**12 V power supply for communications racks**

**Who needs it, and why**
- Small communications sites and repair workshops run 12 V equipment from the mains. They want one adjustable 2U rackmount DC supply that also stands on a bench.

**What it must do**
- Give 12 V at 130 A or more, continuously, in a room at up to 35 °C.
- Let the user set the voltage by hand at the front, at least from 5 to 12.5 V, and read volts and amps from 1.5 m.
- Start again by itself after a power cut.
- Survive a shorted output or blocked air.

**What it connects to**
- Mains: 220 V ±10%, 50 Hz, a fixed 25 A circuit; rubber cord 3 × 2.5 mm², 11 mm thick, entering at the rear.
- Load: two 50 mm² cables with straight M8 lugs, leaving to the rear.
- A 100 N tug on the cord or a cable must not strain the inner connections.

**Where it fits**
- 19-inch rack to IEC 60297, 2U, front 483 mm wide, held at the front only. M6 holes are 465.1 mm apart across and 44.45 mm apart in height.
- 450 mm free between the posts, which are 25 mm deep. Behind them the sides are open; other equipment sits directly above and below.
- At most 310 mm behind the rack face, connections included, cables excluded.
- At most 7.5 kg, so that one person can fit it.

**Safety and service**
- Indoors, IP20; mains isolated from the output to IEC 62368-1.
- Parts that wear out can be changed with hand tools, without removing a circuit board.

**Making and cost**
- 1,000 a year, at a works cost of €350 or less.
- Our trade is sheet metal and electronics assembly. We don't weld, and tooling may cost €20,000 in all.

## Design

**From the load back to the mains**

The brief asks for 130 A. I rate the supply at 150 A, a stock shunt size (75 mV), which leaves 15% in hand. That is 12 × 150 = 1,800 W out.

A 50 Hz transformer of that power weighs well over 10 kg, so the 7.5 kg limit rules it out. I rectify the mains and switch it at 45 kHz into a ferrite E65 transformer. A half bridge needs only two transistors and puts half the link voltage on the primary. With 14 : 2 + 2 turns and the link sagging to 250 V, the secondary gives 125 × 2/14 = 17.9 V. At 90% duty that is 16 V, and about 15 V after the diodes. So 12.5 V is within reach at low mains.

Two choices follow from the €350. Transistors as output rectifiers would waste less than Schottky modules, but they need their own drive and timing. I take two insulated Schottky modules and accept 116 W of heat. I also leave out a power-factor stage. At a power factor of about 0.6 the supply draws 2,050/(220 × 0.6) = 15.5 A, or about 17 A at 198 V, which a 25 A circuit carries. The price is a peaky mains current.

The losses are 50 W in the MOSFETs, 18 in the bridge, 116 in the Schottky modules, 20 in the transformer, 14 in the choke, 11 in the shunt, 3 in the snubber and 10 in the fans. That makes 242 W; I design for 250 W.

**Air across, current to the back**

At a 15 K rise, 250 W needs 250/(1.2 × 1005 × 15) = 0.0138 m³/s, or 50 m³/h. Equipment above and below rules out holes in the top and floor. Front-to-rear air is the usual answer, but fan (25 mm), rectifier sink (130), transformer (65) and choke (57) in one line, plus 38 mm of terminals, already make 315 mm without gaps. The limit is 310. Across the case there are 428 mm inside, and the rack's sides are open. So the air goes from left to right.

An 80 mm fan is the largest common size that fits under 85 mm. Two stand in the left wall, roughly in line with the two sinks. Each is rated 65 CFM (110 m³/h) in free air, so there is room for the resistance inside. An aluminium baffle stands across the case and follows both sinks with about 1 mm of gap, so most of the air must pass the fins. The outlet is 360 holes of 4.5 mm in the right wall, 57 cm² in all.

Both sinks are extruded 6063 with tapered fins. The primary sink has an upright face for the MOSFETs and bridge, whose leads drop into the main board. The MOSFETs lie on 0.3 mm insulating pads. The rectifier sink is a table with fins hanging below, and the modules on top put their poles at bar height.

**150 A without cable**

Flat tinned copper bars, 22 × 3 mm, lie at one level from the modules to the rear. The plain section carries 150/66 = 2.3 A/mm²; beside the 5.4 mm holes for the filter board it is 150/(16.6 × 3) = 3.0 A/mm². Slots where the bars meet choke and shunt take up the spread in their positions.

For the outlet I weigh threaded studs in a plastic block against letting the bars run out through the rear. Studs add a joint and clamp on plastic that creeps. So each of the two output bars ends in a 25 mm tongue with a clinched M8 nut, and the lug is bolted flat on copper. The moulded PBT block guides, insulates and guards, and carries no clamping force. Ears on the bars, 33 mm wide, bear on its 31 mm collars when a cable is tugged. The cord has a gland and then a clip on the floor.

**A case without welds**

The chassis is one sheet of 1 mm steel, punched and folded into floor, walls and flanges. At 1,000 a year a turret punch and brake need no press tool. Threads in 1 mm sheet would strip, so posts, studs and nuts are clinched in. The rear panel is the same steel. The cover is 1.5 mm aluminium: about as stiff as 1 mm steel and some 0.4 kg lighter.

The front panel could be cut from 5 mm plate, but its groove for the cover and its recesses would then be milled over the full 483 mm. An extrusion brings them along, and only the openings and the window's rebate are milled. Two anodised strips lie in the recesses and hide the flush stud heads.

The panel carries the whole supply. With 7.5 kg acting 120 mm behind it, the moment is 8.8 N·m. If the case turns about its lower edge, each top stud of the six pulls about 40 N, which is little for M4. The 1 mm flange they hold is weaker; its bending has to be worked out.

**The front, for a hand and an eye**

The meters have red 10 mm digits behind a pane of red acrylic, since a green one would hold back most of their light. Reading them from 1.5 m still needs a test. A turned knob on a 300° potentiometer sets the voltage. The mains button latches mechanically, so the supply restarts after a power cut. A relay bypasses the inrush thermistor only after charging, and drops open when power goes.

**Bought parts and assembly**

Bought are the fans, guards, semiconductors, wound parts, shunt, switch, potentiometer, gland, feet, warning label and fasteners.

The chassis gets its clinched parts and feet, then the insulating liner and the primary sink. The power devices are soldered into the main board in a jig. Sink and board are both fixed before the devices are screwed to the sink, so the leads aren't strained. Next come rectifier sink, shunt, transformer, choke, baffle and bars. The rear panel slides over the tongues, and the bars are then bolted down. The filter board, the front panel with its switch and meters, the button and knob, and the fans follow, then wiring, setting, the cover and its label.

**Check against the brief**

- **Output:** rated 150 A against 130; full load at 35 °C is to be tested. I estimate both sinks at about 70 °C, and about 83 °C with one fan stopped.
- **Voltage range, restart, reading at 1.5 m:** to be tested.
- **Shorted output, blocked air:** a 90 °C thermostat sits on each sink, and a current limit is planned; to be tested.
- **Mains:** about 17 A at 198 V against 25 A, by estimate; to be measured.
- **Cord and lugs:** met, with a gland for 7 to 13 mm and M8 bolts. The 100 N tug is to be tested.
- **Rack:** fit met; the hold at the front alone is to be tested under load. Slots of 12 × 7 mm take the M6 holes; the panel is 88 mm high. The body is 438 mm over its screw heads, with 4.4 mm left at the tighter post. Air openings start 26 mm behind the rack face, clear of the posts.
- **Bench:** met, on four rubber feet, which must come off for the rack.
- **Depth:** met for the supply itself, 277.5 mm to the end of the terminal guards against 310. Not shown for the lugs: common tubular ones end at about 300 mm, but only 50.5 mm is left behind the bolt's centre, so the buyer must name the lug.
- **Mass:** not shown. The design mass is 5.8 kg, and the first units may reach about 6.4, but the pieces drawn take up nearly all of the 5.8. The boards' other parts have to be added and held against 7.5 kg; to be weighed.
- **IP20:** to be tested. Outlet holes are 4.5 mm and gaps between guard rings 5.4 mm; the 14 mm eye of each guard faces only the fan's hub.
- **Isolation:** to be tested.
- **Service:** met for the fans. With the cover off, a fan moves 5.5 mm inward and lifts out. Missed for the electrolytic capacitors, which are soldered to their boards. Before release they must give way to ones with screw terminals that can be undone from above; their room, ripple current and price have to be worked out. The relay's coil is soldered in too and needs a socket.
- **Cost:** not costed; quotes must show whether €350 holds. The Schottky modules, the missing power-factor stage and the sheet work without press tools serve it.
- **Tooling:** not costed against the €20,000 yet. It comes to three extrusion dies, two moulds and a steel-rule die.
- **No welding:** met; the case is folded, clinched and screwed.

Some weak spots remain. The fans have no alarm, so a stopped one can go unnoticed: at about 83 °C the 90 °C thermostats don't trip. Fans with an alarm lead must go in before release. The output may overshoot by about 1 V when an overload clears; the control loop must be changed to stop that. The link capacitors need about three minutes to discharge, so a technician must wait and measure before touching the boards. A yellow label on top of the cover says so. The model shows it blank: before release its waiting time has to be taken from a measured discharge. The model doesn't have the capacitors with screw terminals yet, nor the relay, the thermistor and the control circuit. The rear wiring must come off before the supply can be drawn from the rack.

design.py (build123d, millimetres) builds the pieces and their assembly, and ends with product, the parts list, where each made piece names the folder of its shop programs. Its other words: bodies: what moves as one, the first standing still; joins: how the copies of a body hold; joints: a tree, each at 0 in the pose drawn; holds_by: the pair that keeps a setting, or hand, or load; cables: drawn only; order: each copy with the way it comes from, and how far; show: about six seconds of the product at work; yearly: how many are made in a year; spec: the ratings, loads, sizes and flows of such a product; tools: tool points with their payload. Part 1 of 2:

FILE: design.py
"""2U rackmount DC power supply, 220 V in, 12 V 150 A out: a half bridge, cooled from left to right."""
import math

from build123d import *

# x runs from the middle, y from the panel's face, z from the underside of the case.

# Front panel: an extrusion with three ribs; two fascia strips between them cover the heads of its clinched studs and posts
PANEL_W, PANEL_H, PANEL_T, RIB = 483, 88, 5, 1
LOWER_BAND, UPPER_BAND = (11, 36.5), (45, 75.5)
FASCIA_T, FASCIA_GAP = 0.5, 0.2
GROOVE_W, GROOVE_DEEP, LEAD_IN = 2.2, 3, 1.5  # takes the cover's front edge
RACK_X, RACK_Z = 465.1, 44.45
SLOT_L, SLOT_W, SLOT_X = 12, 7, 230.5  # for M6, and they span RACK_X
SLOTS = [(s * SLOT_X, PANEL_H / 2 + k * RACK_Z / 2) for k in (-1, 1) for s in (-1, 1)]
VIEW_W, VIEW_H, VIEW_Z = 80, 26, 60
PANE_W, PANE_H, PANE_T, PANE_R, PANE_GAP, LEDGE = 84, 28, 2, 2.5, 0.2, 1.5  # rim under the fascia
DIGIT_PITCH, DIGIT_W, DIGIT_H, DIGIT_Z, DISPLAY_X = 7.2, 5, 10, 55, (-23, 14)
CONTROL_Z, KNOB_X = 24.5, -40
KNOB_D, KNOB_SKIRT, GRIP_D, KNOB_L, KNOB_GAP = 16, 5, 12.5, 18.5, 0.5
KNOB_BORE, KNOB_DEEP, KNOB_RECESS, SET_SCREW, SET_SCREW_AT = 6.1, 15, (13, 2.5), 2.5, 10  # for a 6 mm D shaft
BUTTON_D, BUTTON_L, BUTTON_PROUD, BUTTON_HOLE = 14.5, 11, 2, 15.5
BUTTON_WALL, STEM, STEM_IN, CRUSH, STROKE = 1.5, 3.3, 6, 0.1, 3
POT_HOLE, POT_TAB, POT_TAB_HOLE, POT_NUT_ROOM, POT_TURN = 7.3, 7.8, 3, 13, 300
SWITCH_POST, SWITCH_SCREWS = 14, [(-12.5, CONTROL_Z), (12.5, CONTROL_Z)]
CLEAR = {3: 3.4, 4: 4.5, 6: 6.6}
CLINCH_HOLE = {3: 4.2, 4: 5.4, 5: 6.4, 8: 10.5}  # for self-clinching nuts
WASHERS = {3: 1.3, 4: 1.7}  # height of a screw's two captive washers

# Case
CASE_W, CASE_D, CASE_H = 430, 245, 85
T, R = 1, 1  # sheet and inner bend radius
COVER_T = 1.5  # aluminium of cover and baffle, and its bend radius
BACK = CASE_D - COVER_T - T
FLANGE, RELIEF = 15, 1
FLANGE_X = CASE_W / 2 - 8
PANEL_STUDS = [(s * FLANGE_X, z) for s in (-1, 1) for z in (CONTROL_Z, 52, 70)]  # nutted from inside, on toothed washers that earth the panel
SIDE_SCREWS = [(CASE_D - 10, CASE_H / 2 + s * 22) for s in (-1, 1)]  # in both walls, for the rear panel
REAR_SCREWS = [(x, 9) for x in (-120, 0, 120)]
COVER_LIP, COVER_SCREWS = 14, [(x, CASE_H - 7) for x in range(-175, 176, 70)]
LABEL = (100, 50, 0.25)  # on the cover; it warns of the charged link capacitors
REAR_H, REAR_PLAY = CASE_H - COVER_T, 0.25
REAR_HALF = CASE_W / 2 - T - REAR_PLAY
BOND_T = 0.4  # toothed washers bond the rear panel and the cover
FOOT_D, FOOT_H, FOOT_SEAT, FOOT_ROOM = 25, 20, 5.6, 10  # they come off in a rack
FEET = [(s * 160, y) for s in (-1, 1) for y in (55, 231)]
FAN, FAN_T, FAN_PITCH, FAN_BORE, FAN_HUB, FAN_CLEAR = 80, 25, 71.5, 76.4, 35, 5.2  # fan 80 seat
FANS = [(y, CASE_H / 2) for y in (81, 162.5)]
FAN_SCREWS = [(y + a * FAN_PITCH / 2, z + b * FAN_PITCH / 2) for y, z in FANS for a in (-1, 1) for b in (-1, 1)]
GUARD_WIRE = 1.6
LOW_FLANGE, FAN_SPAN = 6, (FANS[0][0] - FAN / 2 - 3, FANS[1][0] + FAN / 2 + 3)  # over the fans the flange is cut back, so that they lift out
VENT_D, VENT_PITCH, VENT_COUNT = 4.5, (6, 5.2), (30, 12)  # outlet in the right wall
VENT_Y = (PANEL_T + BACK) / 2

# Boards
PCB_T, PCB_HOLE, POST, POST_HOLE = 1.6, 3.2, 9, 4.2
MAIN_OUTLINE = [(-182, 77.5), (-66, 77.5), (-66, 22), (-24, 22), (-24, 48), (150, 48), (150, 63), (182, 63), (182, 130), (-182, 130)]  # clear of the foot screws
MAIN_EARTH, LINK_POST = (78, 67), (-1.5, 98.5)
MAIN_HOLES = [MAIN_EARTH, LINK_POST, (-175, 98), (-88.5, 126), (-47, 68), (66, 124), (128, 90), (153, 126), (176, 97)]
MAIN_PLUGS = {"mains": (173, 70.5), "switch": (173, 114.8), "relay": (68, 84), "primary": (-98, 119), "aux": (84, 123), "drive": (-176, 126.5)}
TERMINAL_PITCH, LINER_T = 9.52, 0.5
CONTROL_SIZE, CONTROL_SHIFT, CONTROL_AT = (166, 36), -13, (125, 28)
CONTROL_HOLES = [(x, b * 14) for x in (-92, -66, 66) for b in (-1, 1)]
RELAY_X, RELAY = -79, (16, 30.5, 24)  # the inrush relay's coil is soldered in; its contacts end in two tabs on its top
CONTROL_PLUGS = {"aux": (-56, 12), "drive": (-40, 13), "guard": (15, 13), "sense": (30, 13), "thermal": (48, 13),
                 "knob": (46, -13), "meter": (-55, -13), "fan 1": (-37, -13), "fan 2": (-27, -13)}
METER_SIZE, METER_Z, METER_POST, METER_PLUG = (220, 42), VIEW_Z, 8, (103, 0)
METER_HOLES = [(a * 104, b * 10.5) for a in (-1, 1) for b in (-1, 1)]
PANEL_POSTS = [(x, METER_Z + z) for x, z in METER_HOLES] + SWITCH_SCREWS
DISPLAY = (30, 14, 9)

# Primary heat sink and its devices
SINK_BASE, SINK_FOOT, FIN_TIP, FIN_ROOT, FIN_R = 6, 3, 1.2, 1.8, 0.5
PRIMARY_AT, PRIMARY_L, PRIMARY_DEEP, PRIMARY_TOE = (-123, 76), 110, 34, 46
PRIMARY_FINS, PRIMARY_PITCH, PRIMARY_FIRST = 9, 7, 9
PRIMARY_STUDS = [(PRIMARY_AT[0] + s * 47, PRIMARY_AT[1] - 40.5) for s in (-1, 1)]
DEVICE_Z = T + PRIMARY_FIRST + 3.5 * PRIMARY_PITCH  # the screws end between two fins
MOSFET_X, BRIDGE_X, PIN_Y, LEAD_HOLE = (-126, -152), -88.5, 83, 1.6
MOSFET_PINS, BRIDGE_PINS, DEVICE_T = (5.45, 0, -5.45), (12.5, 2.5, -5, -12.5), 5  # TO-247 and GBJ
DEVICE_X = (*MOSFET_X, BRIDGE_X)
PAD_SIZE, PAD_T, PAD_HOLE_AT = (22, 29), 0.3, 5  # under the MOSFETs; the bridge is insulated in itself
THERMOSTAT_PITCH, THERMOSTAT_TABS = 24, 12
CUTOUT_X, CUTOUT_Z = -112, DEVICE_Z + 3 * PRIMARY_PITCH  # this sink's thermostat
CUTOUT_SCREWS = [(CUTOUT_X + s * THERMOSTAT_PITCH / 2, CUTOUT_Z) for s in (-1, 1)]
PRIMARY_TAPS = [(x, DEVICE_Z) for x in DEVICE_X] + CUTOUT_SCREWS

# Secondary side
LANE_Y = 173
SECOND_X, SECOND_Y, SECOND_L, SECOND_H = -117, 179, 130, 42
SECOND_FINS, SECOND_PITCH, SECOND_LEG, SECOND_TOE = 11, 6, 2.5, 47
SECOND_STUDS = [(SECOND_X + a * 55, SECOND_Y + b * 43) for a in (-1, 1) for b in (-1, 1)]
MODULE_X, MODULE_H, MODULE_EAR, MODULE_POLES = -108, 12, 15.1, (7.5, 6.35)  # SOT-227
MODULE_Y = [LANE_Y + s * 2.5 * SECOND_PITCH for s in (-1, 1)]
MODULE_SCREWS = [(MODULE_X + s * MODULE_EAR, y) for y in MODULE_Y for s in (-1, 1)]
ANODES, CATHODES = ([(MODULE_X + a * MODULE_POLES[0], y + s * MODULE_POLES[1]) for y in MODULE_Y for s in (-1, 1)] for a in (1, -1))
THERMOSTAT_AT = (-160, LANE_Y + SECOND_PITCH / 2)
THERMOSTAT_SCREWS = [(THERMOSTAT_AT[0] + s * THERMOSTAT_PITCH / 2, THERMOSTAT_AT[1]) for s in (-1, 1)]
BAR_W, BAR_T, BAR_END, BAR_CORNER, BAR_PLAY, POLE_HOLE = 22, 3, 6, 1, 2, 5
BOW, LUG_T = 5, 0.8  # of the transformer's straps, and of the snubber
SINK_TOP = T + SECOND_H
BAR_Z = SINK_TOP + MODULE_H
TRANSFORMER_AT, CHOKE_AT = (-4, LANE_Y), (68, 206)
TRANSFORMER_STUDS = [(TRANSFORMER_AT[0] + x, LANE_Y + y) for x, y in ((-39, 33), (39, 0))]  # clear of the straps
PLUS_X, MINUS_X = 118, 178
OUTPUTS, OUT_X = (PLUS_X, MINUS_X), (PLUS_X + MINUS_X) / 2
CHOKE_IN, CHOKE_OUT = (28, 220), (97, 180)
SHUNT_BOLTS, SHUNT_T, SHUNT_SENSE = [(60, 147), (145, 147)], 9, 17
FILTER_Y, FILTER_SIZE, FILTER_SHIFT = 203.5, (92, 52), 5
FILTER_PADS = {"sense": (49.2, 8), "guard": (49.2, 14), "return": (49.2, 20)}
FILTER_SCREWS = [(x, FILTER_Y + s * 14) for x in OUTPUTS for s in (-1, 1)]

# Output: the bars run out through the rear, and M8 cable lugs of 50 mm2 are bolted flat on their tongues
BLOCK_W, BLOCK_H, BLOCK_T, DRAFT = 118, 32, 3, 1
TROUGH_W, TROUGH_H, TROUGH_DEEP, TROUGH_T = 38, 30, 36, 3
COLLAR, COLLAR_H, COLLAR_T, COLLAR_DROP, BLOCK_PLAY = (31, 15.5), 5, 2, 1.5, 0.3
TONGUE_W, EAR_W, EAR_L, NUT_CHANNEL = 25, 33, 6, (13.6, 6.2)
BAR_BACK, TERMINAL_Y = BACK + T - COLLAR_H, BACK + T + BLOCK_T + 18
BLOCK_SCREWS = [(OUT_X + s * 54, BAR_Z) for s in (-1, 1)]
REAR_CUT = [size + 2 * BLOCK_PLAY for size in COLLAR]

# Mains: a gland and a clip grip the rubber cord, and its cores are connected inside
GLAND_AT, GLAND_HOLE, GLAND_ROOM = (190, 22), 20.2, 18
CORD_D, CLIP_D, CLIP_T, CLIP_REACH = 11, 10, 1.2, 8
CLIP_AT, EARTH_AT = (206, 122), (193, 98)
CLIP_STUD = (CLIP_AT[0] - CLIP_D / 2 - CLIP_REACH, CLIP_AT[1])

# The baffle leads the air through both sinks; the harness lifts out of it with its grommet
BAFFLE_X, BAFFLE_GAP, BAFFLE_FOOT, BAFFLE_HOLE_AT, BAFFLE_SKIRT = -140, 1, 16, 9.5, 15
BAFFLE_LEGS = [(8, PRIMARY_AT[1] - PRIMARY_TOE - BAFFLE_GAP), (SECOND_Y + SECOND_TOE + BAFFLE_GAP, BACK - 3)]
BAFFLE_STUDS = [(BAFFLE_X + COVER_T - BAFFLE_HOLE_AT, sum(leg) / 2) for leg in BAFFLE_LEGS]
GROMMET_AT, GROMMET_HOLE, GROMMET_MOUTH = (105, 73), 16, 10
REAR_NUTS = COVER_SCREWS + BLOCK_SCREWS
MOUNTS = [*PRIMARY_STUDS, *SECOND_STUDS, *TRANSFORMER_STUDS, CHOKE_AT]
FLOOR_STUDS = [*MOUNTS, *BAFFLE_STUDS, CLIP_STUD]
POSTS = MAIN_HOLES + [(CONTROL_AT[0] + x, CONTROL_AT[1] + y) for x, y in CONTROL_HOLES]

UP = (Align.CENTER, Align.CENTER, Align.MIN)
DOWN = (Align.CENTER, Align.CENTER, Align.MAX)


def strip(points, t=T, r=R):
    """The section of a bent sheet: points lie on its outer face and turn left."""
    with BuildSketch(mode=Mode.PRIVATE) as section:
        with BuildLine():
            FilletPolyline(*points, radius=r + t)
            offset(amount=t, side=Side.LEFT)
        make_face()
    return section.sketch


def vents():
    """Centres of the outlet holes, in y and z."""
    (dy, dz), (ny, nz) = VENT_PITCH, VENT_COUNT
    return [(VENT_Y + (i - (ny - 1) / 2 - j % 2 / 2) * dy, CASE_H / 2 + (j - (nz - 1) / 2) * dz) for i in range(ny) for j in range(nz)]


# Made pieces

def panel_section():
    with BuildSketch() as section:
        Rectangle(PANEL_T, PANEL_H, align=Align.MIN)
        for low, high in (LOWER_BAND, UPPER_BAND):
            with Locations((0, low)):
                Rectangle(RIB, high - low, align=Align.MIN, mode=Mode.SUBTRACT)
        with Locations((PANEL_T, CASE_H + COVER_T / 2)):
            Rectangle(2 * GROOVE_DEEP, GROOVE_W, mode=Mode.SUBTRACT)
        chamfer(section.vertices().group_by(Axis.X)[-1].sort_by(Axis.Y)[1], LEAD_IN)  # the groove's lower lip
        fillet([v for v in section.vertices() if v.X == 0], 0.4)
    return section.sketch


def make_front_panel():
    field = Plane.XZ.offset(-RIB)
    with BuildPart() as panel:
        with BuildSketch(Plane.YZ):
            add(panel_section())
        extrude(amount=PANEL_W / 2, both=True)
        with BuildSketch(field):
            with Locations(*SLOTS):
                SlotOverall(SLOT_L, SLOT_W)
            with Locations((0, VIEW_Z)):
                RectangleRounded(PANE_W - 2 * LEDGE, PANE_H - 2 * LEDGE, PANE_R)
            for x, d in ((0, BUTTON_HOLE), (KNOB_X, POT_HOLE), (KNOB_X + POT_TAB, POT_TAB_HOLE)):
                with Locations((x, CONTROL_Z)):
                    Circle(d / 2)
        extrude(amount=-PANEL_T, mode=Mode.SUBTRACT)
        with BuildSketch(field):
            with Locations((0, VIEW_Z)):
                RectangleRounded(PANE_W + 2 * PANE_GAP, PANE_H + 2 * PANE_GAP, PANE_R)
        extrude(amount=-PANE_T, mode=Mode.SUBTRACT)
        for d, places in ((POST_HOLE, PANEL_POSTS), (4, PANEL_STUDS)):
            with Locations(field), Locations(*places):
                Hole(d / 2)
    return panel.part


def fascia(band, slots):
    with BuildSketch(mode=Mode.PRIVATE) as face:
        with Locations((0, sum(band) / 2)):
            Rectangle(PANEL_W, band[1] - band[0] - 2 * FASCIA_GAP)
        with Locations(*slots):
            SlotOverall(SLOT_L, SLOT_W, mode=Mode.SUBTRACT)
    return face.sketch


def make_upper_fascia():
    with BuildPart() as sheet:
        with BuildSketch():
            add(fascia(UPPER_BAND, SLOTS[2:]))
            with Locations((0, VIEW_Z)):
                Rectangle(VIEW_W, VIEW_H, mode=Mode.SUBTRACT)
        extrude(amount=FASCIA_T)
    return sheet.part


def make_lower_fascia():
    with BuildPart() as sheet:
        with BuildSketch():
            add(fascia(LOWER_BAND, SLOTS[:2]))
            for x, d in ((0, BUTTON_HOLE), (KNOB_X, POT_NUT_ROOM)):
                with Locations((x, CONTROL_Z)):
                    Circle(d / 2, mode=Mode.SUBTRACT)
        extrude(amount=FASCIA_T)
    return sheet.part


def make_window():
    with BuildPart() as pane:
        with BuildSketch():
            RectangleRounded(PANE_W, PANE_H, PANE_R)
        extrude(amount=PANE_T)
    return pane.part


def make_knob():
    with BuildPart() as knob:
        with BuildSketch(Plane.XZ):
            tip = KNOB_DEEP + KNOB_BORE / 2 / math.tan(math.radians(59))
            Polygon((KNOB_RECESS[0] / 2, 0), (KNOB_D / 2, 0), (KNOB_D / 2, KNOB_SKIRT - 1), (KNOB_D / 2 - 1, KNOB_SKIRT), (GRIP_D / 2, KNOB_SKIRT),
                    (GRIP_D / 2, KNOB_L - 0.5), (GRIP_D / 2 - 0.5, KNOB_L), (0, KNOB_L), (0, tip), (KNOB_BORE / 2, KNOB_DEEP),
                    (KNOB_BORE / 2, KNOB_RECESS[1]), (KNOB_RECESS[0] / 2, KNOB_RECESS[1]), align=None)
        revolve(axis=Axis.Z)
        with Locations(Location((0, 0, SET_SCREW_AT), (90, 0, 0))):
            Cylinder(SET_SCREW / 2, GRIP_D, align=UP, mode=Mode.SUBTRACT)  # tapped
    return knob.part


def make_button():
    """The open end lies on z = 0, the face looks up."""
    deep = BUTTON_L - BUTTON_WALL
    with BuildPart() as button:
        with BuildSketch():
            Circle(BUTTON_D / 2 + 0.1)
        extrude(amount=BUTTON_L, taper=DRAFT)
        fillet(button.edges().sort_by(Axis.Z)[-1], 0.6)
        with BuildSketch():
            Circle(BUTTON_D / 2 - BUTTON_WALL + 0.1)
        extrude(amount=deep, taper=DRAFT, mode=Mode.SUBTRACT)
        with BuildSketch(Plane.XY.offset(deep)):
            Circle(3.4)
        extrude(amount=-STEM_IN, taper=DRAFT)
        fillet(button.edges().filter_by_position(Axis.Z, deep - 0.01, deep + 0.01), 0.4)
        with BuildSketch(Plane.XY.offset(deep)):  # four ribs are crushed on the switch's stem
            Rectangle(STEM + 0.2, STEM + 0.2)
            with PolarLocations(STEM / 2 - CRUSH + 0.4, 4):
                Circle(0.4, mode=Mode.SUBTRACT)
        extrude(amount=-STEM_IN, mode=Mode.SUBTRACT)
    return button.part


def make_chassis():
    half, bend = CASE_W / 2, R + T
    front, back = PANEL_T + bend, BACK - bend
    with BuildPart() as chassis:
        with BuildSketch(Plane.XZ.offset(-front)):
            add(strip([(FLANGE - half, CASE_H), (-half, CASE_H), (-half, 0), (half, 0), (half, CASE_H), (half - FLANGE, CASE_H)]))
        extrude(amount=front - back)
        with BuildSketch(Plane.XY.offset(bend + RELIEF)):  # the walls turn in behind the panel
            add(strip([(half - FLANGE, PANEL_T), (half, PANEL_T), (half, BACK + T)]))
            mirror(about=Plane.YZ)
        extrude(amount=CASE_H - 2 * (bend + RELIEF))
        with BuildSketch(Plane.YZ):  # the floor turns up at both ends
            add(strip([(PANEL_T, FLANGE), (PANEL_T, 0), (BACK, 0), (BACK, FLANGE)]))
        extrude(amount=half - FLANGE - RELIEF, both=True)
        with Locations((LOW_FLANGE - half, FAN_SPAN[0], CASE_H - T)):
            Box(FLANGE, FAN_SPAN[1] - FAN_SPAN[0], T, align=Align.MIN, mode=Mode.SUBTRACT)
        with Locations((GLAND_AT[0] - GLAND_ROOM, BACK - T, LOW_FLANGE)):  # for the gland's nut
            Box(2 * GLAND_ROOM, T, FLANGE, align=Align.MIN, mode=Mode.SUBTRACT)
        with Locations(Plane.YZ), Locations(*SIDE_SCREWS):
            Cylinder(CLEAR[3] / 2, CASE_W, mode=Mode.SUBTRACT)
        with BuildSketch(Plane.YZ.offset(-half)):
            for d, places in ((FAN_BORE, FANS), (FAN_CLEAR, FAN_SCREWS)):
                with Locations(*places):
                    Circle(d / 2)
        extrude(amount=T, mode=Mode.SUBTRACT)
        for d, places in ((POST_HOLE, POSTS), (4, FLOOR_STUDS + [EARTH_AT]), (5, SHUNT_BOLTS), (CLINCH_HOLE[5], FEET)):  # for clinched posts, studs and nuts
            with Locations(*places):
                Cylinder(d / 2, T, align=UP, mode=Mode.SUBTRACT)
        for d, y, places in ((CLEAR[4], PANEL_T, PANEL_STUDS), (CLINCH_HOLE[3], BACK - T, REAR_SCREWS)):
            with Locations(Plane.XZ.offset(-y)), Locations(*places):
                Cylinder(d / 2, T, align=DOWN, mode=Mode.SUBTRACT)
        with Locations(Plane.YZ.offset(half - T / 2)), Locations(*vents()):
            Cylinder(VENT_D / 2, 2 * T, mode=Mode.SUBTRACT)
    return chassis.part


def make_rear_panel():
    """It lies on its outer face; its ends turn up and go between the walls."""
    half, bend = REAR_HALF, R + T
    with BuildPart() as rear:
        Box(2 * (half - bend), REAR_H, T, align=(Align.CENTER, Align.MIN, Align.MIN))
        with BuildSketch(Plane.XZ.offset(-bend - RELIEF)):
            add(strip([(-half, FLANGE), (-half, 0), (half, 0), (half, FLANGE)]))
        extrude(amount=2 * (bend + RELIEF) - CASE_H)
        with BuildSketch():
            for d, places in ((CLEAR[3], REAR_SCREWS), (CLINCH_HOLE[3], REAR_NUTS), (GLAND_HOLE, [GLAND_AT])):
                with Locations(*places):
                    Circle(d / 2)
            with Locations(*[(x, BAR_Z - COLLAR_DROP) for x in OUTPUTS]):
                Rectangle(*REAR_CUT)
        extrude(amount=T, mode=Mode.SUBTRACT)
        with Locations(Plane.YZ), Locations(*[(z, BACK + T - y) for y, z in SIDE_SCREWS]):
            Cylinder(CLINCH_HOLE[3] / 2, CASE_W, mode=Mode.SUBTRACT)
    return rear.part


def make_cover():
    with BuildPart() as cover:
        with BuildSketch(Plane.YZ):
            add(strip([(CASE_D, CASE_H + COVER_T - COVER_LIP), (CASE_D, CASE_H + COVER_T), (PANEL_T - GROOVE_DEEP + 0.5, CASE_H + COVER_T)], COVER_T, COVER_T))
        extrude(amount=CASE_W / 2, both=True)
        with Locations(Plane.XZ.offset(-CASE_D)), Locations(*COVER_SCREWS):
            Cylinder(CLEAR[3] / 2, COVER_T, align=UP, mode=Mode.SUBTRACT)
    return cover.part

def baffle_plan():
    """The upright part, from its bends up: x is the case's y, and y its z."""
    (front, toe), (heel, back) = BAFFLE_LEGS
    low, step, lip, top = T + 2 * COVER_T, T + SINK_FOOT + 2, FLANGE + BAFFLE_GAP, CASE_H - 0.5
    first, last, edge = PANEL_T + 0.5, BACK - 0.5, MAIN_OUTLINE[-1][1] + BAFFLE_GAP
    tips, face = PRIMARY_AT[1] - PRIMARY_DEEP - BAFFLE_GAP, PRIMARY_AT[1] + PAD_T + BAFFLE_GAP
    primary, second = T + PRIMARY_FIRST + (PRIMARY_FINS - 1) * PRIMARY_PITCH + 2 + BAFFLE_GAP, SINK_TOP + BAFFLE_GAP
    near, far = (SECOND_Y + s * (((SECOND_FINS + 1) * SECOND_PITCH + SECOND_LEG) / 2 + BAFFLE_GAP) for s in (-1, 1))
    with BuildSketch(mode=Mode.PRIVATE) as plan:
        Polygon((front, low), (toe, low), (toe, step), (tips, step), (tips, primary), (face, primary), (face, BAFFLE_SKIRT), (edge, BAFFLE_SKIRT), (edge, step),
                (near, step), (near, second), (far, second), (far, step), (heel, step), (heel, low), (back, low),
                (back, lip), (last, lip), (last, top), (first, top), (first, lip), (front, lip), align=None)
        with Locations(GROMMET_AT):
            Circle(GROMMET_HOLE / 2, mode=Mode.SUBTRACT)
            Rectangle(GROMMET_MOUTH, GROMMET_HOLE, align=(Align.CENTER, Align.MIN), mode=Mode.SUBTRACT)
        fillet([v for v in plan.vertices() if v.Y > low and v.Y != GROMMET_AT[1]], 1)
    return plan.sketch


def make_baffle():
    with BuildPart() as baffle:
        with BuildSketch():
            add(baffle_plan())
        extrude(amount=COVER_T)
        for start, end in BAFFLE_LEGS:
            with BuildSketch(Plane.YZ.offset(start)):
                add(strip([(T + 2 * COVER_T + 0.5, COVER_T), (T, COVER_T), (T, COVER_T - BAFFLE_FOOT)], COVER_T, COVER_T))
            extrude(amount=end - start)
        with Locations(Plane.XZ), Locations(*[(y, x - BAFFLE_X) for x, y in BAFFLE_STUDS]):
            Cylinder(CLEAR[4] / 2, T + COVER_T, align=DOWN, mode=Mode.SUBTRACT)
    return baffle.part


def make_liner():
    with BuildPart() as liner:
        with BuildSketch() as film:
            Polygon(*MAIN_OUTLINE, align=None)
            fillet(film.vertices(), 2)
            with Locations(*MAIN_HOLES):
                Circle(POST_HOLE / 2 + 0.15, mode=Mode.SUBTRACT)
        extrude(amount=LINER_T)
    return liner.part


def fin(length):
    """A tapered fin that stands on y = 0."""
    return Polygon((-FIN_ROOT / 2, 0), (FIN_ROOT / 2, 0), (FIN_TIP / 2, length), (-FIN_TIP / 2, length), align=None)


def primary_section():
    """The devices lie on x = 0."""
    levels = [PRIMARY_FIRST + k * PRIMARY_PITCH for k in range(PRIMARY_FINS)]
    with BuildSketch() as section:
        Rectangle(SINK_BASE, levels[-1] + 2, align=(Align.MAX, Align.MIN))
        Rectangle(PRIMARY_TOE, SINK_FOOT, align=(Align.MAX, Align.MIN))
        with Locations(*[Location((-SINK_BASE, z), 90) for z in levels]):
            fin(PRIMARY_DEEP - SINK_BASE)
        fillet(section.vertices(), FIN_R)
    return section.sketch


def make_primary_sink():
    x0, y0 = PRIMARY_AT
    with BuildPart() as sink:
        with BuildSketch(Plane.YZ):
            add(primary_section())
        extrude(amount=PRIMARY_L / 2, both=True)
        with Locations(Plane.XZ), Locations(*[(x - x0, z - T) for x, z in PRIMARY_TAPS]):
            Cylinder(1.5, SINK_BASE + 1, align=UP, mode=Mode.SUBTRACT)  # M3
        for d, places in ((CLEAR[4], PRIMARY_STUDS), (FOOT_ROOM, FEET[:1])):
            with Locations(*[(x - x0, y - y0) for x, y in places]):
                Cylinder(d / 2, SINK_FOOT, align=UP, mode=Mode.SUBTRACT)
    return sink.part


def second_section():
    """The fins hang from the base and make a duct with the floor."""
    leg = (SECOND_FINS + 1) * SECOND_PITCH / 2 - SECOND_LEG / 2
    with BuildSketch() as section:
        Rectangle(2 * (leg + SECOND_LEG), SECOND_H, align=(Align.CENTER, Align.MIN))
        Rectangle(2 * SECOND_TOE, SINK_FOOT, align=(Align.CENTER, Align.MIN))
        Rectangle(2 * leg, SECOND_H - SINK_BASE, align=(Align.CENTER, Align.MIN), mode=Mode.SUBTRACT)
        with Locations(Location((0, SECOND_H - SINK_BASE), 180)), GridLocations(SECOND_PITCH, 0, SECOND_FINS, 1):
            fin(SECOND_H - SINK_BASE - 1)
        fillet(section.vertices(), FIN_R)
    return section.sketch


def make_rectifier_sink():
    with BuildPart() as sink:
        with BuildSketch(Plane.YZ):
            add(second_section())
        extrude(amount=SECOND_L / 2, both=True)
        for d, places, z, deep in ((4, MODULE_SCREWS, SECOND_H, SINK_BASE + 1), (3, THERMOSTAT_SCREWS, SECOND_H, SINK_BASE + 1), (CLEAR[4], SECOND_STUDS, SINK_FOOT, SINK_FOOT)):
            with Locations(*[(x - SECOND_X, y - SECOND_Y, z) for x, y in places]):
                Cylinder(d / 2, deep, align=DOWN, mode=Mode.SUBTRACT)
    return sink.part


def board(outline, holes, d=PCB_HOLE):
    with BuildPart() as pcb:
        with BuildSketch() as plan:
            Polygon(*outline, align=None)
            fillet(plan.vertices(), 1)
            with Locations(*holes):
                Circle(d / 2, mode=Mode.SUBTRACT)
        extrude(amount=PCB_T)
    return pcb.part


def corners(w, h, x=0):
    return [(x - w / 2, -h / 2), (x + w / 2, -h / 2), (x + w / 2, h / 2), (x - w / 2, h / 2)]


def make_main_board():
    leads = [x + dx for x in MOSFET_X for dx in MOSFET_PINS] + [BRIDGE_X + dx for dx in BRIDGE_PINS]
    with BuildPart() as pcb:
        add(board(MAIN_OUTLINE, MAIN_HOLES))
        with Locations(*[(x, PIN_Y) for x in leads]):
            Hole(LEAD_HOLE / 2)
    return pcb.part


def make_control_board():
    return board(corners(*CONTROL_SIZE, CONTROL_SHIFT), CONTROL_HOLES)


def make_meter_board():
    return board(corners(*METER_SIZE), METER_HOLES)


def make_filter_board():
    return board(corners(*FILTER_SIZE, FILTER_SHIFT), [(x - OUT_X, y - FILTER_Y) for x, y in FILTER_SCREWS], CLEAR[4])


def make_cathode_bar():
    right, front = CATHODES[0][0] + BAR_END, CATHODES[0][1] - BAR_END
    (x, y), half = CHOKE_IN, BAR_W / 2
    with BuildPart() as bar:
        with BuildSketch() as plan:
            Polygon((right - BAR_W, front), (right, front), (right, y - half), (x + half, y - half), (x + half, y + half), (right - BAR_W, y + half), align=None)
            fillet(plan.vertices(), BAR_CORNER)
            with Locations(*CATHODES):
                Circle(POLE_HOLE / 2, mode=Mode.SUBTRACT)
            with Locations(CHOKE_IN):
                SlotCenterToCenter(BAR_PLAY, CLEAR[6], mode=Mode.SUBTRACT)
        extrude(amount=BAR_T)
    return bar.part


def output_bar(x, bolt):
    """Flat, from its bolt to its tongue; two ears bear on the block's collar when the cable pulls."""
    with BuildPart() as bar:
        with BuildSketch() as plan:
            with Locations((bolt[0] - BAR_W / 2, bolt[1])):
                Rectangle(x - bolt[0] + BAR_W, BAR_W, align=(Align.MIN, Align.CENTER))
            for w, start, end in ((BAR_W, bolt[1], BAR_BACK), (EAR_W, BAR_BACK - EAR_L, BAR_BACK), (TONGUE_W, BAR_BACK, TERMINAL_Y + TONGUE_W / 2)):
                with Locations((x, start)):
                    Rectangle(w, end - start, align=(Align.CENTER, Align.MIN))
            fillet(plan.vertices(), BAR_CORNER)
            with Locations(bolt):
                SlotCenterToCenter(BAR_PLAY, CLEAR[6], rotation=90, mode=Mode.SUBTRACT)
            for d, places in ((4, [p for p in FILTER_SCREWS if p[0] == x]), (8, [(x, TERMINAL_Y)])):
                with Locations(*places):
                    Circle(CLINCH_HOLE[d] / 2, mode=Mode.SUBTRACT)
        extrude(amount=BAR_T)
    return bar.part


def make_plus_bar():
    return output_bar(PLUS_X, CHOKE_OUT)


def make_minus_bar():
    return output_bar(MINUS_X, SHUNT_BOLTS[1])


def make_output_block():
    """Guides and insulates the bars; a trough, open upward and to the rear, guards each lug. z = 0 lies on the rear panel, +y is down."""
    poles, collars = ([(x - OUT_X, y) for x in OUTPUTS] for y in (0, COLLAR_DROP))
    with BuildPart() as block:
        with BuildSketch():
            RectangleRounded(BLOCK_W, BLOCK_H, 3)
        extrude(amount=BLOCK_T, taper=DRAFT)
        with BuildSketch(Plane.XY.offset(BLOCK_T)) as troughs:
            with Locations(*poles):
                Rectangle(TROUGH_W, TROUGH_H)
                with Locations((0, -TROUGH_T)):
                    Rectangle(TROUGH_W - 2 * TROUGH_T, TROUGH_H, mode=Mode.SUBTRACT)
            fillet(troughs.vertices(), 1)
        extrude(amount=TROUGH_DEEP, taper=DRAFT)
        fillet([edge for root in block.faces().filter_by(Plane.XY).sort_by(Axis.Z)[1].inner_wires() for edge in root.edges()], 0.7)
        with BuildSketch():
            with Locations(*collars):
                RectangleRounded(*COLLAR, COLLAR_T + 1)
        extrude(amount=-COLLAR_H, taper=DRAFT)
        with BuildSketch(Plane.XY.offset(-COLLAR_H)):
            with Locations(*collars):
                RectangleRounded(*[size - 2 * COLLAR_T for size in COLLAR], 1)
        extrude(amount=COLLAR_H, taper=DRAFT, mode=Mode.SUBTRACT)
        with BuildSketch():  # each tongue passes with its nut
            with Locations(*poles):
                Rectangle(*NUT_CHANNEL, align=(Align.CENTER, Align.MIN))
                with Locations((0, -BAR_T / 2)):
                    RectangleRounded(TONGUE_W + 2 * BLOCK_PLAY, BAR_T + 2 * BLOCK_PLAY, BLOCK_PLAY)
            with Locations(*[(x - OUT_X, 0) for x, _ in BLOCK_SCREWS]):
                Circle(CLEAR[3] / 2)
        extrude(amount=BLOCK_T, mode=Mode.SUBTRACT)
    return block.part


# Bought pieces, to their makers' sizes

def ring(outer, inner, h, z=0, hexagon=False):
    """A washer, nut, post or stud."""
    with BuildPart() as piece:
        with BuildSketch(Plane.XY.offset(z)):
            RegularPolygon(outer / 2, 6, major_radius=False) if hexagon else Circle(outer / 2)
            if inner:
                Circle(inner / 2, mode=Mode.SUBTRACT)
        extrude(amount=h)
    return piece.part


def pan_screw(d, length):
    head, high = {3: (5.6, 2.4), 4: (8, 3.1), 4.8: (9.1, 4), 5: (9.5, 3.7)}[d]
    with BuildPart() as screw:
        Cylinder(head / 2, high, align=UP)
        fillet(screw.edges().sort_by(Axis.Z)[-1], 0.55 * high)
        Cylinder(d / 2, length, align=DOWN)
        with Locations((0, 0, high)), PolarLocations(0, 2, angular_range=180):
            Box(head / 2, d / 5, high / 2, align=DOWN, mode=Mode.SUBTRACT)
    return screw.part


def washer_screw(d, length):
    """Its captive spring washer and flat washer stand on z = 0."""
    return Pos(0, 0, WASHERS[d]) * pan_screw(d, length) + ring(2 * d, 0, WASHERS[d])


def clinch_nut(d):
    body, high = {3: (6.3, 1.5), 4: (7.9, 2), 5: (8.7, 2), 8: (12.7, 5.5)}[d]
    return ring(body, d, high) + ring(CLINCH_HOLE[d], d, -0.9)


def make_cord_clip():
    """The cord runs along y; the legs lie on z = 0."""
    with BuildPart() as clip:
        with BuildSketch(Plane.XZ):
            Rectangle(CLIP_D / 2 + CLIP_REACH + 5, 2 * CLIP_T, align=Align.MIN)
            with Locations((0, CLIP_D / 2 + CLIP_T)):
                Circle(CLIP_D / 2 + CLIP_T)
                Circle(CLIP_D / 2, mode=Mode.SUBTRACT)
        extrude(amount=5, both=True)
        with Locations((CLIP_D / 2 + CLIP_REACH, 0)):
            Hole(2.2)
    return clip.part


def make_gland():
    """Its sealing ring lies on z = 0, and its dome nut is tightened on the cord."""
    with BuildPart() as gland:
        with Locations((0, 0, 27)):
            Cylinder(12, 27, align=DOWN)
        fillet(gland.edges().sort_by(Axis.Z)[-1], 5)
        Cylinder(10, 8, align=DOWN)
        add([ring(25, 0, 5.5, 1, hexagon=True), ring(25, 0, 10, 7.5, hexagon=True)])
        Hole(CORD_D / 2)
    return gland.part


def make_grommet():
    return ring(21, 12, 2) + ring(GROMMET_HOLE, 12, -COVER_T) + ring(21, 12, -2, -COVER_T)


def hex_bolt(d, length):
    flats, high = {6: (10, 4), 8: (13, 5.3)}[d]
    return ring(flats, 0, high, hexagon=True) + ring(d, 0, -length)


def make_warning_label():
    with BuildPart() as label:
        Box(*LABEL, align=UP)
    return label.part


def make_foot():
    with BuildPart() as foot:
        Cone(FOOT_D / 2 - 2, FOOT_D / 2, FOOT_H, align=DOWN)
        fillet(foot.edges().sort_by(Axis.Z)[0], 1.9)
        Cylinder(2.65, FOOT_H, align=DOWN, mode=Mode.SUBTRACT)
        with Locations((0, 0, -FOOT_SEAT)):
            Cylinder(5.5, FOOT_H, align=DOWN, mode=Mode.SUBTRACT)
            Cylinder(6.3, 1, align=UP, mode=Mode.SUBTRACT)  # its washer, moulded in
    return foot.part


def make_fan_frame():
    """The air leaves at z = 0."""
    with BuildPart() as frame:
        with BuildSketch():
            RectangleRounded(FAN, FAN, 3.5)
            Circle(FAN_BORE / 2, mode=Mode.SUBTRACT)
            with GridLocations(FAN_PITCH, FAN_PITCH, 2, 2):
                Circle(2.15, mode=Mode.SUBTRACT)
        extrude(amount=FAN_T)
        Cylinder(FAN_HUB / 2, 3, align=UP)
        with PolarLocations(0, 2, angular_range=180):
            Box(FAN - 2, 4, 3, align=UP)
    return frame.part


def make_fan_rotor():
    with BuildPart() as rotor:
        with Locations((0, 0, 3.4)):
            Cylinder(FAN_HUB / 2, FAN_T - 4.4, align=UP)
        with Locations((0, 0, 13.7)), PolarLocations(25.5, 7), Locations(Rotation(40, 0, 0)):
            Box(21, 22, 1.2)
    return rotor.part


def make_fan_guard():
    r, eye = GUARD_WIRE / 2, FAN_PITCH / math.sqrt(2)
    with BuildPart() as guard:
        with PolarLocations(eye, 4, 45):
            Cylinder(4.2, GUARD_WIRE, align=UP)
            Cylinder(FAN_CLEAR / 2, GUARD_WIRE, align=UP, mode=Mode.SUBTRACT)
        with PolarLocations((eye + 3.5) / 2, 4, 45), Locations(Location((0, 0, r), (0, 90, 0))):
            Cylinder(r - 0.05, eye - 10.5)
        for radius in range(8, 37, 7):
            with Locations((0, 0, 2.6 * r)):
                Torus(radius, r)
    return guard.part


def make_potentiometer():
    """16 mm, with an M7 x 0.75 bush; it seats on the panel's back at z = 0."""
    with BuildPart() as body:
        Cylinder(8.25, 8.5, align=DOWN)
        Cylinder(3.5, 7, align=UP)
        with Locations((0, 6.5, -2.6)):
            Box(14, 13, 1.4)
        with Locations((0, 9, -3.55)), GridLocations(5, 0, 3, 1):
            Box(2.2, 17, 0.5)
        with Locations((POT_TAB, 0, 0.5)):
            Box(0.9, 2.4, 2)
        with Locations((0, 0, -1.5)):
            Cylinder(3.06, 9, align=UP, mode=Mode.SUBTRACT)
    return body.part


def make_potentiometer_shaft():
    with BuildPart() as shaft:
        with Locations((0, 0, 20)):
            Cylinder(3, 21.4, align=DOWN)
        with Locations((0, -3, 20)):
            Box(6, 3, 10, align=DOWN, mode=Mode.SUBTRACT)
    return shaft.part


def make_switch():
    """The flange's front lies on z = 0."""
    with BuildPart() as body:
        with BuildSketch():
            RectangleRounded(32, 16, 2)
            with Locations(*[(x, 0) for x, _ in SWITCH_SCREWS]):
                Circle(PCB_HOLE / 2, mode=Mode.SUBTRACT)
        extrude(amount=-1.2)
        Box(17, 15, 23, align=DOWN)
        Box(6.2, 6.2, 6 + STROKE, align=DOWN, mode=Mode.SUBTRACT)
        with Locations((0, 0, -23)), GridLocations(10, 0, 2, 1):
            Box(0.8, 6.3, 7, align=DOWN)
    return body.part


def make_switch_plunger():
    with BuildPart() as plunger:
        with Locations((0, 0, -6)):
            Box(6, 6, 14, align=UP)
        Box(STEM, STEM, PANEL_T + SWITCH_POST + BUTTON_PROUD - BUTTON_WALL, align=UP)
    return plunger.part


def make_display():
    with BuildPart() as body:
        Box(*DISPLAY, align=UP)
    return body.part


def make_display_segments(minus):
    with BuildPart() as lit:
        with BuildSketch(Plane.XY.offset(DISPLAY[2])):
            with Locations(*[(k * DIGIT_PITCH / 2, 0) for k in (-1, 1, 3)]):
                with GridLocations(0, DIGIT_H - 1, 1, 2):
                    Rectangle(DIGIT_W - 2.2, 1)
                with GridLocations(DIGIT_W - 1, DIGIT_H / 2 - 0.6, 2, 2):
                    Rectangle(1, DIGIT_H / 2 - 1)
            with Locations((DIGIT_PITCH, 0.5 - DIGIT_H / 2)):
                Circle(0.6)
            if minus:
                with Locations((-1.5 * DIGIT_PITCH, 0)):
                    Rectangle(DIGIT_W - 1.5, 1)
        extrude(amount=0.2)
    return lit.part


def make_thermal_pad():
    with BuildPart() as pad:
        with Locations((0, -PAD_HOLE_AT)):
            Box(*PAD_SIZE, PAD_T, align=UP)
        Hole(PCB_HOLE / 2)
    return pad.part


def power_device(w, above, below, pins, inset, pad=0):
    """Its back lies on y = 0 and its screw on the y axis; the cranked leads pass through the main board."""
    reach, drop = PIN_Y - PRIMARY_AT[1] - pad, POST - 1.5 - DEVICE_Z
    with BuildPart() as device:
        with Locations((0, 0, above)):
            Box(w, DEVICE_T, above + below, align=(Align.CENTER, Align.MIN, Align.MAX))
        with Locations(Plane.XZ):
            Cylinder(1.8, DEVICE_T, align=DOWN, mode=Mode.SUBTRACT)
        with BuildSketch(*[Plane.YZ.offset(x) for x in pins]):
            Polygon((inset, -below), (inset, -below - 3), (reach - 0.3, drop + 5), (reach - 0.3, drop), (reach + 0.3, drop), (reach + 0.3, drop + 5.4),
                    (inset + 0.6, -below - 2.6), (inset + 0.6, -below), align=None)
        extrude(amount=0.6, both=True)
    return device.part


def make_rectifier():
    with BuildPart() as module:
        with BuildSketch():
            RectangleRounded(38, 25.4, 6)
        extrude(amount=2)
        Box(31.5, 25.4, MODULE_H - 1, align=UP)
        with Locations((0, 0, 2)), GridLocations(2 * MODULE_EAR, 0, 2, 1):
            Cylinder(4.3, MODULE_H, align=UP, mode=Mode.SUBTRACT)
            Cylinder(2.15, 2, align=DOWN, mode=Mode.SUBTRACT)
        with Locations((0, 0, MODULE_H)), GridLocations(2 * MODULE_POLES[0], 2 * MODULE_POLES[1], 2, 2):
            Box(7, 8, 1, align=DOWN)
            Cylinder(2, 7, align=DOWN, mode=Mode.SUBTRACT)
    return module.part


def make_snubber():
    """Its two lugs lie on z = 0, under the inner anode screws."""
    with BuildPart() as snubber:
        with GridLocations(0, ANODES[2][1] - ANODES[1][1], 1, 2):
            Cylinder(4.5, LUG_T, align=UP)
            Box(14, 6, LUG_T, align=(Align.MIN, Align.CENTER, Align.MIN))
            Hole(CLEAR[4] / 2)
        with Locations((17, 0, LUG_T)):
            Box(16, 28, 14, align=UP)
    return snubber.part


def make_thermostat():
    with BuildPart() as switch:
        with BuildSketch():
            SlotOverall(32, 10)
            with GridLocations(THERMOSTAT_PITCH, 0, 2, 1):
                Circle(CLEAR[3] / 2, mode=Mode.SUBTRACT)
        extrude(amount=0.7)
        Cylinder(8.5, 2.1, align=UP)
        Cylinder(7.5, 11, align=UP)
        with Locations((0, 0, 11)), GridLocations(THERMOSTAT_TABS, 0, 2, 1):
            Box(0.8, 6.3, 9, align=UP)
    return switch.part


def make_transformer_core():
    """An E65 pair in its mounting cradle."""
    with BuildPart() as core:
        with BuildSketch():
            with Locations((0, 9)):
                RectangleRounded(88, 58, 3)
            with Locations(*[(x - TRANSFORMER_AT[0], y - LANE_Y) for x, y in TRANSFORMER_STUDS]):
                Circle(CLEAR[4] / 2, mode=Mode.SUBTRACT)
        extrude(amount=SINK_FOOT)
        with GridLocations(55, 0, 2, 1):
            Box(10, 40, 14, align=UP)
        with Locations((0, 0, 14)):
            Box(65, 65, 27, align=UP)
            Box(44, 44, 27, align=UP, mode=Mode.SUBTRACT)
    return core.part


def make_transformer_winding():
    with BuildPart() as winding:
        with BuildSketch(Plane.YZ):
            with Locations((0, 27.5)):
                RectangleRounded(44, 49, 10)
        extrude(amount=22, both=True)
    return winding.part

def make_transformer_straps():
    """The ends of the foil secondary run to the anodes, its centre tap to the shunt; each is a stack of foils with a bow, which gives in length and height."""
    (x0, y0), (xs, ys), half = TRANSFORMER_AT, SHUNT_BOLTS[0], BAR_W / 2
    with BuildPart() as straps:
        with BuildSketch(Plane.XY.offset(BAR_Z - T)):
            with Locations(*[(-4, y - y0) for y in MODULE_Y]):
                Rectangle(x0 - 4 - ANODES[0][0] + BAR_END, BAR_W, align=(Align.MAX, Align.CENTER))
            with Locations((2, ys - y0 - half)):
                Rectangle(xs - x0 - 2 + half, BAR_W, align=Align.MIN)
                Rectangle(20, y0 - ys + BAR_W, align=Align.MIN)
            for d, places in ((POLE_HOLE, ANODES), (CLEAR[6], SHUNT_BOLTS[:1])):
                with Locations(*[(x - x0, y - y0) for x, y in places]):
                    Circle(d / 2, mode=Mode.SUBTRACT)
        extrude(amount=BAR_T)
        with Locations(*[Location((x, y - y0, BAR_Z - T), (90, 0, 0)) for x, y in ((-52, MODULE_Y[0]), (-52, MODULE_Y[1]), (38, ys))]):
            Cylinder(BOW + BAR_T, BAR_W, 180, align=(Align.CENTER, Align.MIN, Align.CENTER))
            Cylinder(BOW, BAR_W, mode=Mode.SUBTRACT)
        with Locations((-12, -8, 52), (-12, 8, 52), (12, 0, 52)):
            Box(16, 8, BAR_Z - T - 52, align=UP)
    return straps.part


def make_choke():
    """A wound ring on a base disc; its two leads are stacks of foils, which give, and carry M6 nuts."""
    with BuildPart() as choke:
        with BuildSketch(Plane.XZ):
            with Locations((19, 19)):
                RectangleRounded(19, 34, 6)
        revolve(axis=Axis.Z)
        Cylinder(22, SINK_FOOT, align=UP)
        Cylinder(CLEAR[4] / 2, SINK_FOOT, align=UP, mode=Mode.SUBTRACT)
        for x, y in (CHOKE_IN, CHOKE_OUT):
            way = Vector(x - CHOKE_AT[0], y - CHOKE_AT[1])
            with Locations(Location((0, 0, BAR_Z - T), (0, 0, math.degrees(math.atan2(way.Y, way.X))))):
                with Locations((18, 0)):
                    Box(BAR_T, 18, 22, align=(Align.MIN, Align.CENTER, Align.MAX))
                    Box(way.length - 18, 18, BAR_T, align=(Align.MIN, Align.CENTER, Align.MAX))
                with Locations((way.length, 0)):
                    Cylinder(9.5, BAR_T, align=DOWN)
                    Cylinder(5.5, 9, align=DOWN)
                    Cylinder(3, 9, align=DOWN, mode=Mode.SUBTRACT)
    return choke.part


def make_shunt():
    span = SHUNT_BOLTS[1][0] - SHUNT_BOLTS[0][0]
    with BuildPart() as shunt:
        with GridLocations(span - 12, 0, 2, 1):
            Box(34, BAR_W, SHUNT_T, align=UP)
        with GridLocations(0, 7, 1, 3):
            Box(span - 40, 1.2, SHUNT_T - 1, align=UP)
        with GridLocations(span, 0, 2, 1):
            Cylinder(CLEAR[6] / 2, SHUNT_T, align=UP, mode=Mode.SUBTRACT)
        with Locations((0, 0, SHUNT_T)), GridLocations(span - 2 * SHUNT_SENSE, 0, 2, 1):
            Cylinder(3.5, 3, align=UP)  # sense screws
    return shunt.part


def make_insulator():
    high = BAR_Z - SHUNT_T - T
    with BuildPart() as post:
        add(ring(19, 0, high, hexagon=True))
        for d, z in ((5, 7), (6, high - 7)):
            with Locations((0, 0, z)):
                Cylinder(d / 2, 14, mode=Mode.SUBTRACT)
    return post.part


def make_earth_lug():
    with BuildPart() as lug:
        Cylinder(4, 1.6, align=UP)
        Box(9, 4.2, 1.6, align=(Align.MIN, Align.CENTER, Align.MIN))
        with Locations(Location((7, 0, 2.2), (0, 90, 0))):
            Cylinder(2.1, 7, align=UP)
        Cylinder(2.15, 1.6, align=UP, mode=Mode.SUBTRACT)
    return lug.part


def world(x, y, z):
    return [x, y, z + FOOT_H]


def at(x, y, z, turn=(0, 0, 0)):
    return Location(world(x, y, z), turn)


FORE, AFT, LEFT, UNDER = (90, 0, 0), (-90, 0, 0), (0, -90, 0), (180, 0, 0)  # where a piece's own z points
CLIP_TOP = 2 * CLIP_T + 0.8
LOCK_NUTS = [(x, y, T + z) for z, studs in ((SINK_FOOT, MOUNTS), (COVER_T, BAFFLE_STUDS), (CLIP_TOP, [CLIP_STUD])) for x, y in studs]
POWER_BOLTS = [CHOKE_IN, CHOKE_OUT, *SHUNT_BOLTS]
FAN_X, BOARD_TOP, BAR_TOP, REAR = T + FAN_T - CASE_W / 2, POST + PCB_T, BAR_Z + BAR_T, BACK + T
DEVICE_Y, METER_Y, SWITCH_Y = PRIMARY_AT[1] + PAD_T, PANEL_T + METER_POST, PANEL_T + SWITCH_POST

if __name__ == "__main__":
    m3x5, m3x6, m5x10, fan_screw = pan_screw(3, 5), pan_screw(3, 6), pan_screw(5, 10), pan_screw(4.8, 13)
    board_screw, device_screw, power_screw = washer_screw(3, 8), washer_screw(3, 12), washer_screw(4, 10)
    nut3, nut4, nut5, stud4, lock_nut, toothed = clinch_nut(3), clinch_nut(4), clinch_nut(5), ring(4, 0, 12), ring(7, 4, 5, hexagon=True), ring(8, 4.3, 0.5)
    foot, frame, rotor, guard, display = make_foot(), make_fan_frame(), make_fan_rotor(), make_fan_guard(), make_display()
    mosfet, rectifier, insulator, thermostat = power_device(16, 6, 15, MOSFET_PINS, 2.1, PAD_T), make_rectifier(), make_insulator(), make_thermostat()
    assembly = Compound(children=[
        at(0, 0, 0) * make_chassis(),  # Chassis-1
        at(0, 0, 0) * make_cover(),  # Cover-1
        at(0, CASE_D / 2, CASE_H + COVER_T) * make_warning_label(),  # Warning label-1
        at(0, REAR, 0, FORE) * make_rear_panel(),  # Rear panel-1
        at(0, 0, 0) * make_front_panel(),  # Front panel-1
        at(0, RIB, 0, FORE) * make_upper_fascia(),  # Upper fascia-1
        at(0, RIB, 0, FORE) * make_lower_fascia(),  # Lower fascia-1
        at(0, RIB + PANE_T, VIEW_Z, FORE) * make_window(),  # Window-1
        *[at(x, RIB, z, AFT) * stud4 for x, z in PANEL_STUDS],  # Panel stud
        *[at(x, PANEL_T + T, z, AFT) * toothed for x, z in PANEL_STUDS],  # Panel washer
        *[at(x, PANEL_T + T + 0.5, z, AFT) * lock_nut for x, z in PANEL_STUDS],  # Panel nut
        *[at(x, BACK - T, z, FORE) * nut3 for x, z in REAR_SCREWS],  # Lip nut
        *[at(x, BACK, z, FORE) * nut3 for x, z in REAR_NUTS],  # Rear nut
        *[at(s * (REAR_HALF - T), y, z, (0, -90 * s, 0)) * nut3 for s in (-1, 1) for y, z in SIDE_SCREWS],  # Side nut
        *[at(x, y, T) * nut5 for x, y in FEET],  # Foot nut
        *[at(x, y, z, AFT) * ring(6, 3.2, BOND_T) for y, places in ((REAR, REAR_SCREWS), (CASE_D, COVER_SCREWS)) for x, z in places],  # Bonding washer
        *[at(x, REAR + BOND_T, z, AFT) * m3x5 for x, z in REAR_SCREWS],  # Rear screw
        *[at(s * CASE_W / 2, y, z, (0, 90 * s, 0)) * m3x5 for s in (-1, 1) for y, z in SIDE_SCREWS],  # Side screw
        *[at(x, CASE_D + BOND_T, z, AFT) * m3x5 for x, z in COVER_SCREWS],  # Cover screw
        *[at(x, y, 0) * foot for x, y in FEET],  # Foot
        *[at(x, y, 0) * ring(12.6, 5.3, 1, -FOOT_SEAT) for x, y in FEET],  # Foot washer
        *[at(x, y, -FOOT_SEAT, UNDER) * m5x10 for x, y in FEET],  # Foot screw
        *[at(x, y, 0) * ring(POST_HOLE, 3, POST) for x, y in POSTS],  # Board post
        *[at(x, y, 0) * stud4 for x, y in FLOOR_STUDS],  # Floor stud
        *[at(*place) * lock_nut for place in LOCK_NUTS],  # Lock nut
        at(BAFFLE_X, 0, 0, (90, 90, 0)) * make_baffle(),  # Baffle-1
        at(BAFFLE_X, *GROMMET_AT, LEFT) * make_grommet(),  # Grommet-1
        at(GLAND_AT[0], REAR, GLAND_AT[1], AFT) * make_gland(),  # Cable gland-1
        at(GLAND_AT[0], BACK, GLAND_AT[1], FORE) * ring(26, 20, 6, hexagon=True),  # Gland nut-1
        at(*CLIP_AT, T, (0, 0, 180)) * make_cord_clip(),  # Cord clip-1
        at(*CLIP_STUD, T + 2 * CLIP_T) * ring(9, 4.3, 0.8),  # Clip washer-1
        at(*EARTH_AT, 0) * stud4,  # Earth stud-1
        at(*EARTH_AT, T) * toothed,  # Toothed washer-1
        at(*EARTH_AT, T + 0.5, (0, 0, -90)) * make_earth_lug(),  # Earth lug-1
        at(*EARTH_AT, T + 2.1) * lock_nut,  # Earth nut-1
        *[at(FAN_X, y, z, LEFT) * frame for y, z in FANS],  # Fan frame
        *[at(FAN_X, y, z, LEFT) * rotor for y, z in FANS],  # Fan rotor
        *[at(-CASE_W / 2, y, z, LEFT) * guard for y, z in FANS],  # Fan guard
        *[at(-CASE_W / 2 - GUARD_WIRE, y, z, LEFT) * fan_screw for y, z in FAN_SCREWS],  # Fan screw
        at(0, 0, T) * make_liner(),  # Liner-1
        at(0, 0, POST) * make_main_board(),  # Main board-1
        at(*CONTROL_AT, POST) * make_control_board(),  # Control board-1
        *[at(x, y, BOARD_TOP) * board_screw for x, y in POSTS],  # Board screw
        at(*PRIMARY_AT, T) * make_primary_sink(),  # Primary heat sink-1
        *[at(x, DEVICE_Y, DEVICE_Z, FORE) * make_thermal_pad() for x in MOSFET_X],  # Thermal pad
        *[at(x, DEVICE_Y, DEVICE_Z) * mosfet for x in MOSFET_X],  # MOSFET
        at(BRIDGE_X, PRIMARY_AT[1], DEVICE_Z) * power_device(30, 9, 11, BRIDGE_PINS, 2.7),  # Bridge rectifier-1
        *[at(x, PRIMARY_AT[1] + PAD_T * (x in MOSFET_X) + DEVICE_T, DEVICE_Z, AFT) * device_screw for x in DEVICE_X],  # Device screw
        at(SECOND_X, SECOND_Y, T) * make_rectifier_sink(),  # Rectifier heat sink-1
        *[at(MODULE_X, y, SINK_TOP) * rectifier for y in MODULE_Y],  # Schottky module
        *[at(x, y, SINK_TOP + 2) * power_screw for x, y in MODULE_SCREWS],  # Module screw
        at(*THERMOSTAT_AT, SINK_TOP) * thermostat,  # Thermostat-1
        at(CUTOUT_X, PRIMARY_AT[1], CUTOUT_Z, AFT) * thermostat,  # Thermostat-2
        *[at(x, PRIMARY_AT[1] + 0.7, z, AFT) * m3x6 for x, z in CUTOUT_SCREWS],  # Cutout screw
        *[at(x, y, SINK_TOP + 0.7) * m3x6 for x, y in THERMOSTAT_SCREWS],  # Thermostat screw
        at(*TRANSFORMER_AT, T) * make_transformer_core(),  # Transformer core-1
        at(*TRANSFORMER_AT, T) * make_transformer_winding(),  # Transformer winding-1
        at(*TRANSFORMER_AT, T) * make_transformer_straps(),  # Transformer straps-1
        at(*CHOKE_AT, T) * make_choke(),  # Choke-1
        *[at(x, y, 0) * ring(5, 0, 12) for x, y in SHUNT_BOLTS],  # Insulator stud
        *[at(x, y, T) * insulator for x, y in SHUNT_BOLTS],  # Insulator
        at((SHUNT_BOLTS[0][0] + SHUNT_BOLTS[1][0]) / 2, SHUNT_BOLTS[0][1], BAR_Z - SHUNT_T) * make_shunt(),  # Shunt-1
        at(0, 0, BAR_Z) * make_cathode_bar(),  # Cathode busbar-1
        at(0, 0, BAR_Z) * make_plus_bar(),  # Plus busbar-1
        at(0, 0, BAR_Z) * make_minus_bar(),  # Minus busbar-1
        at(ANODES[0][0], LANE_Y, BAR_TOP) * make_snubber(),  # Snubber-1
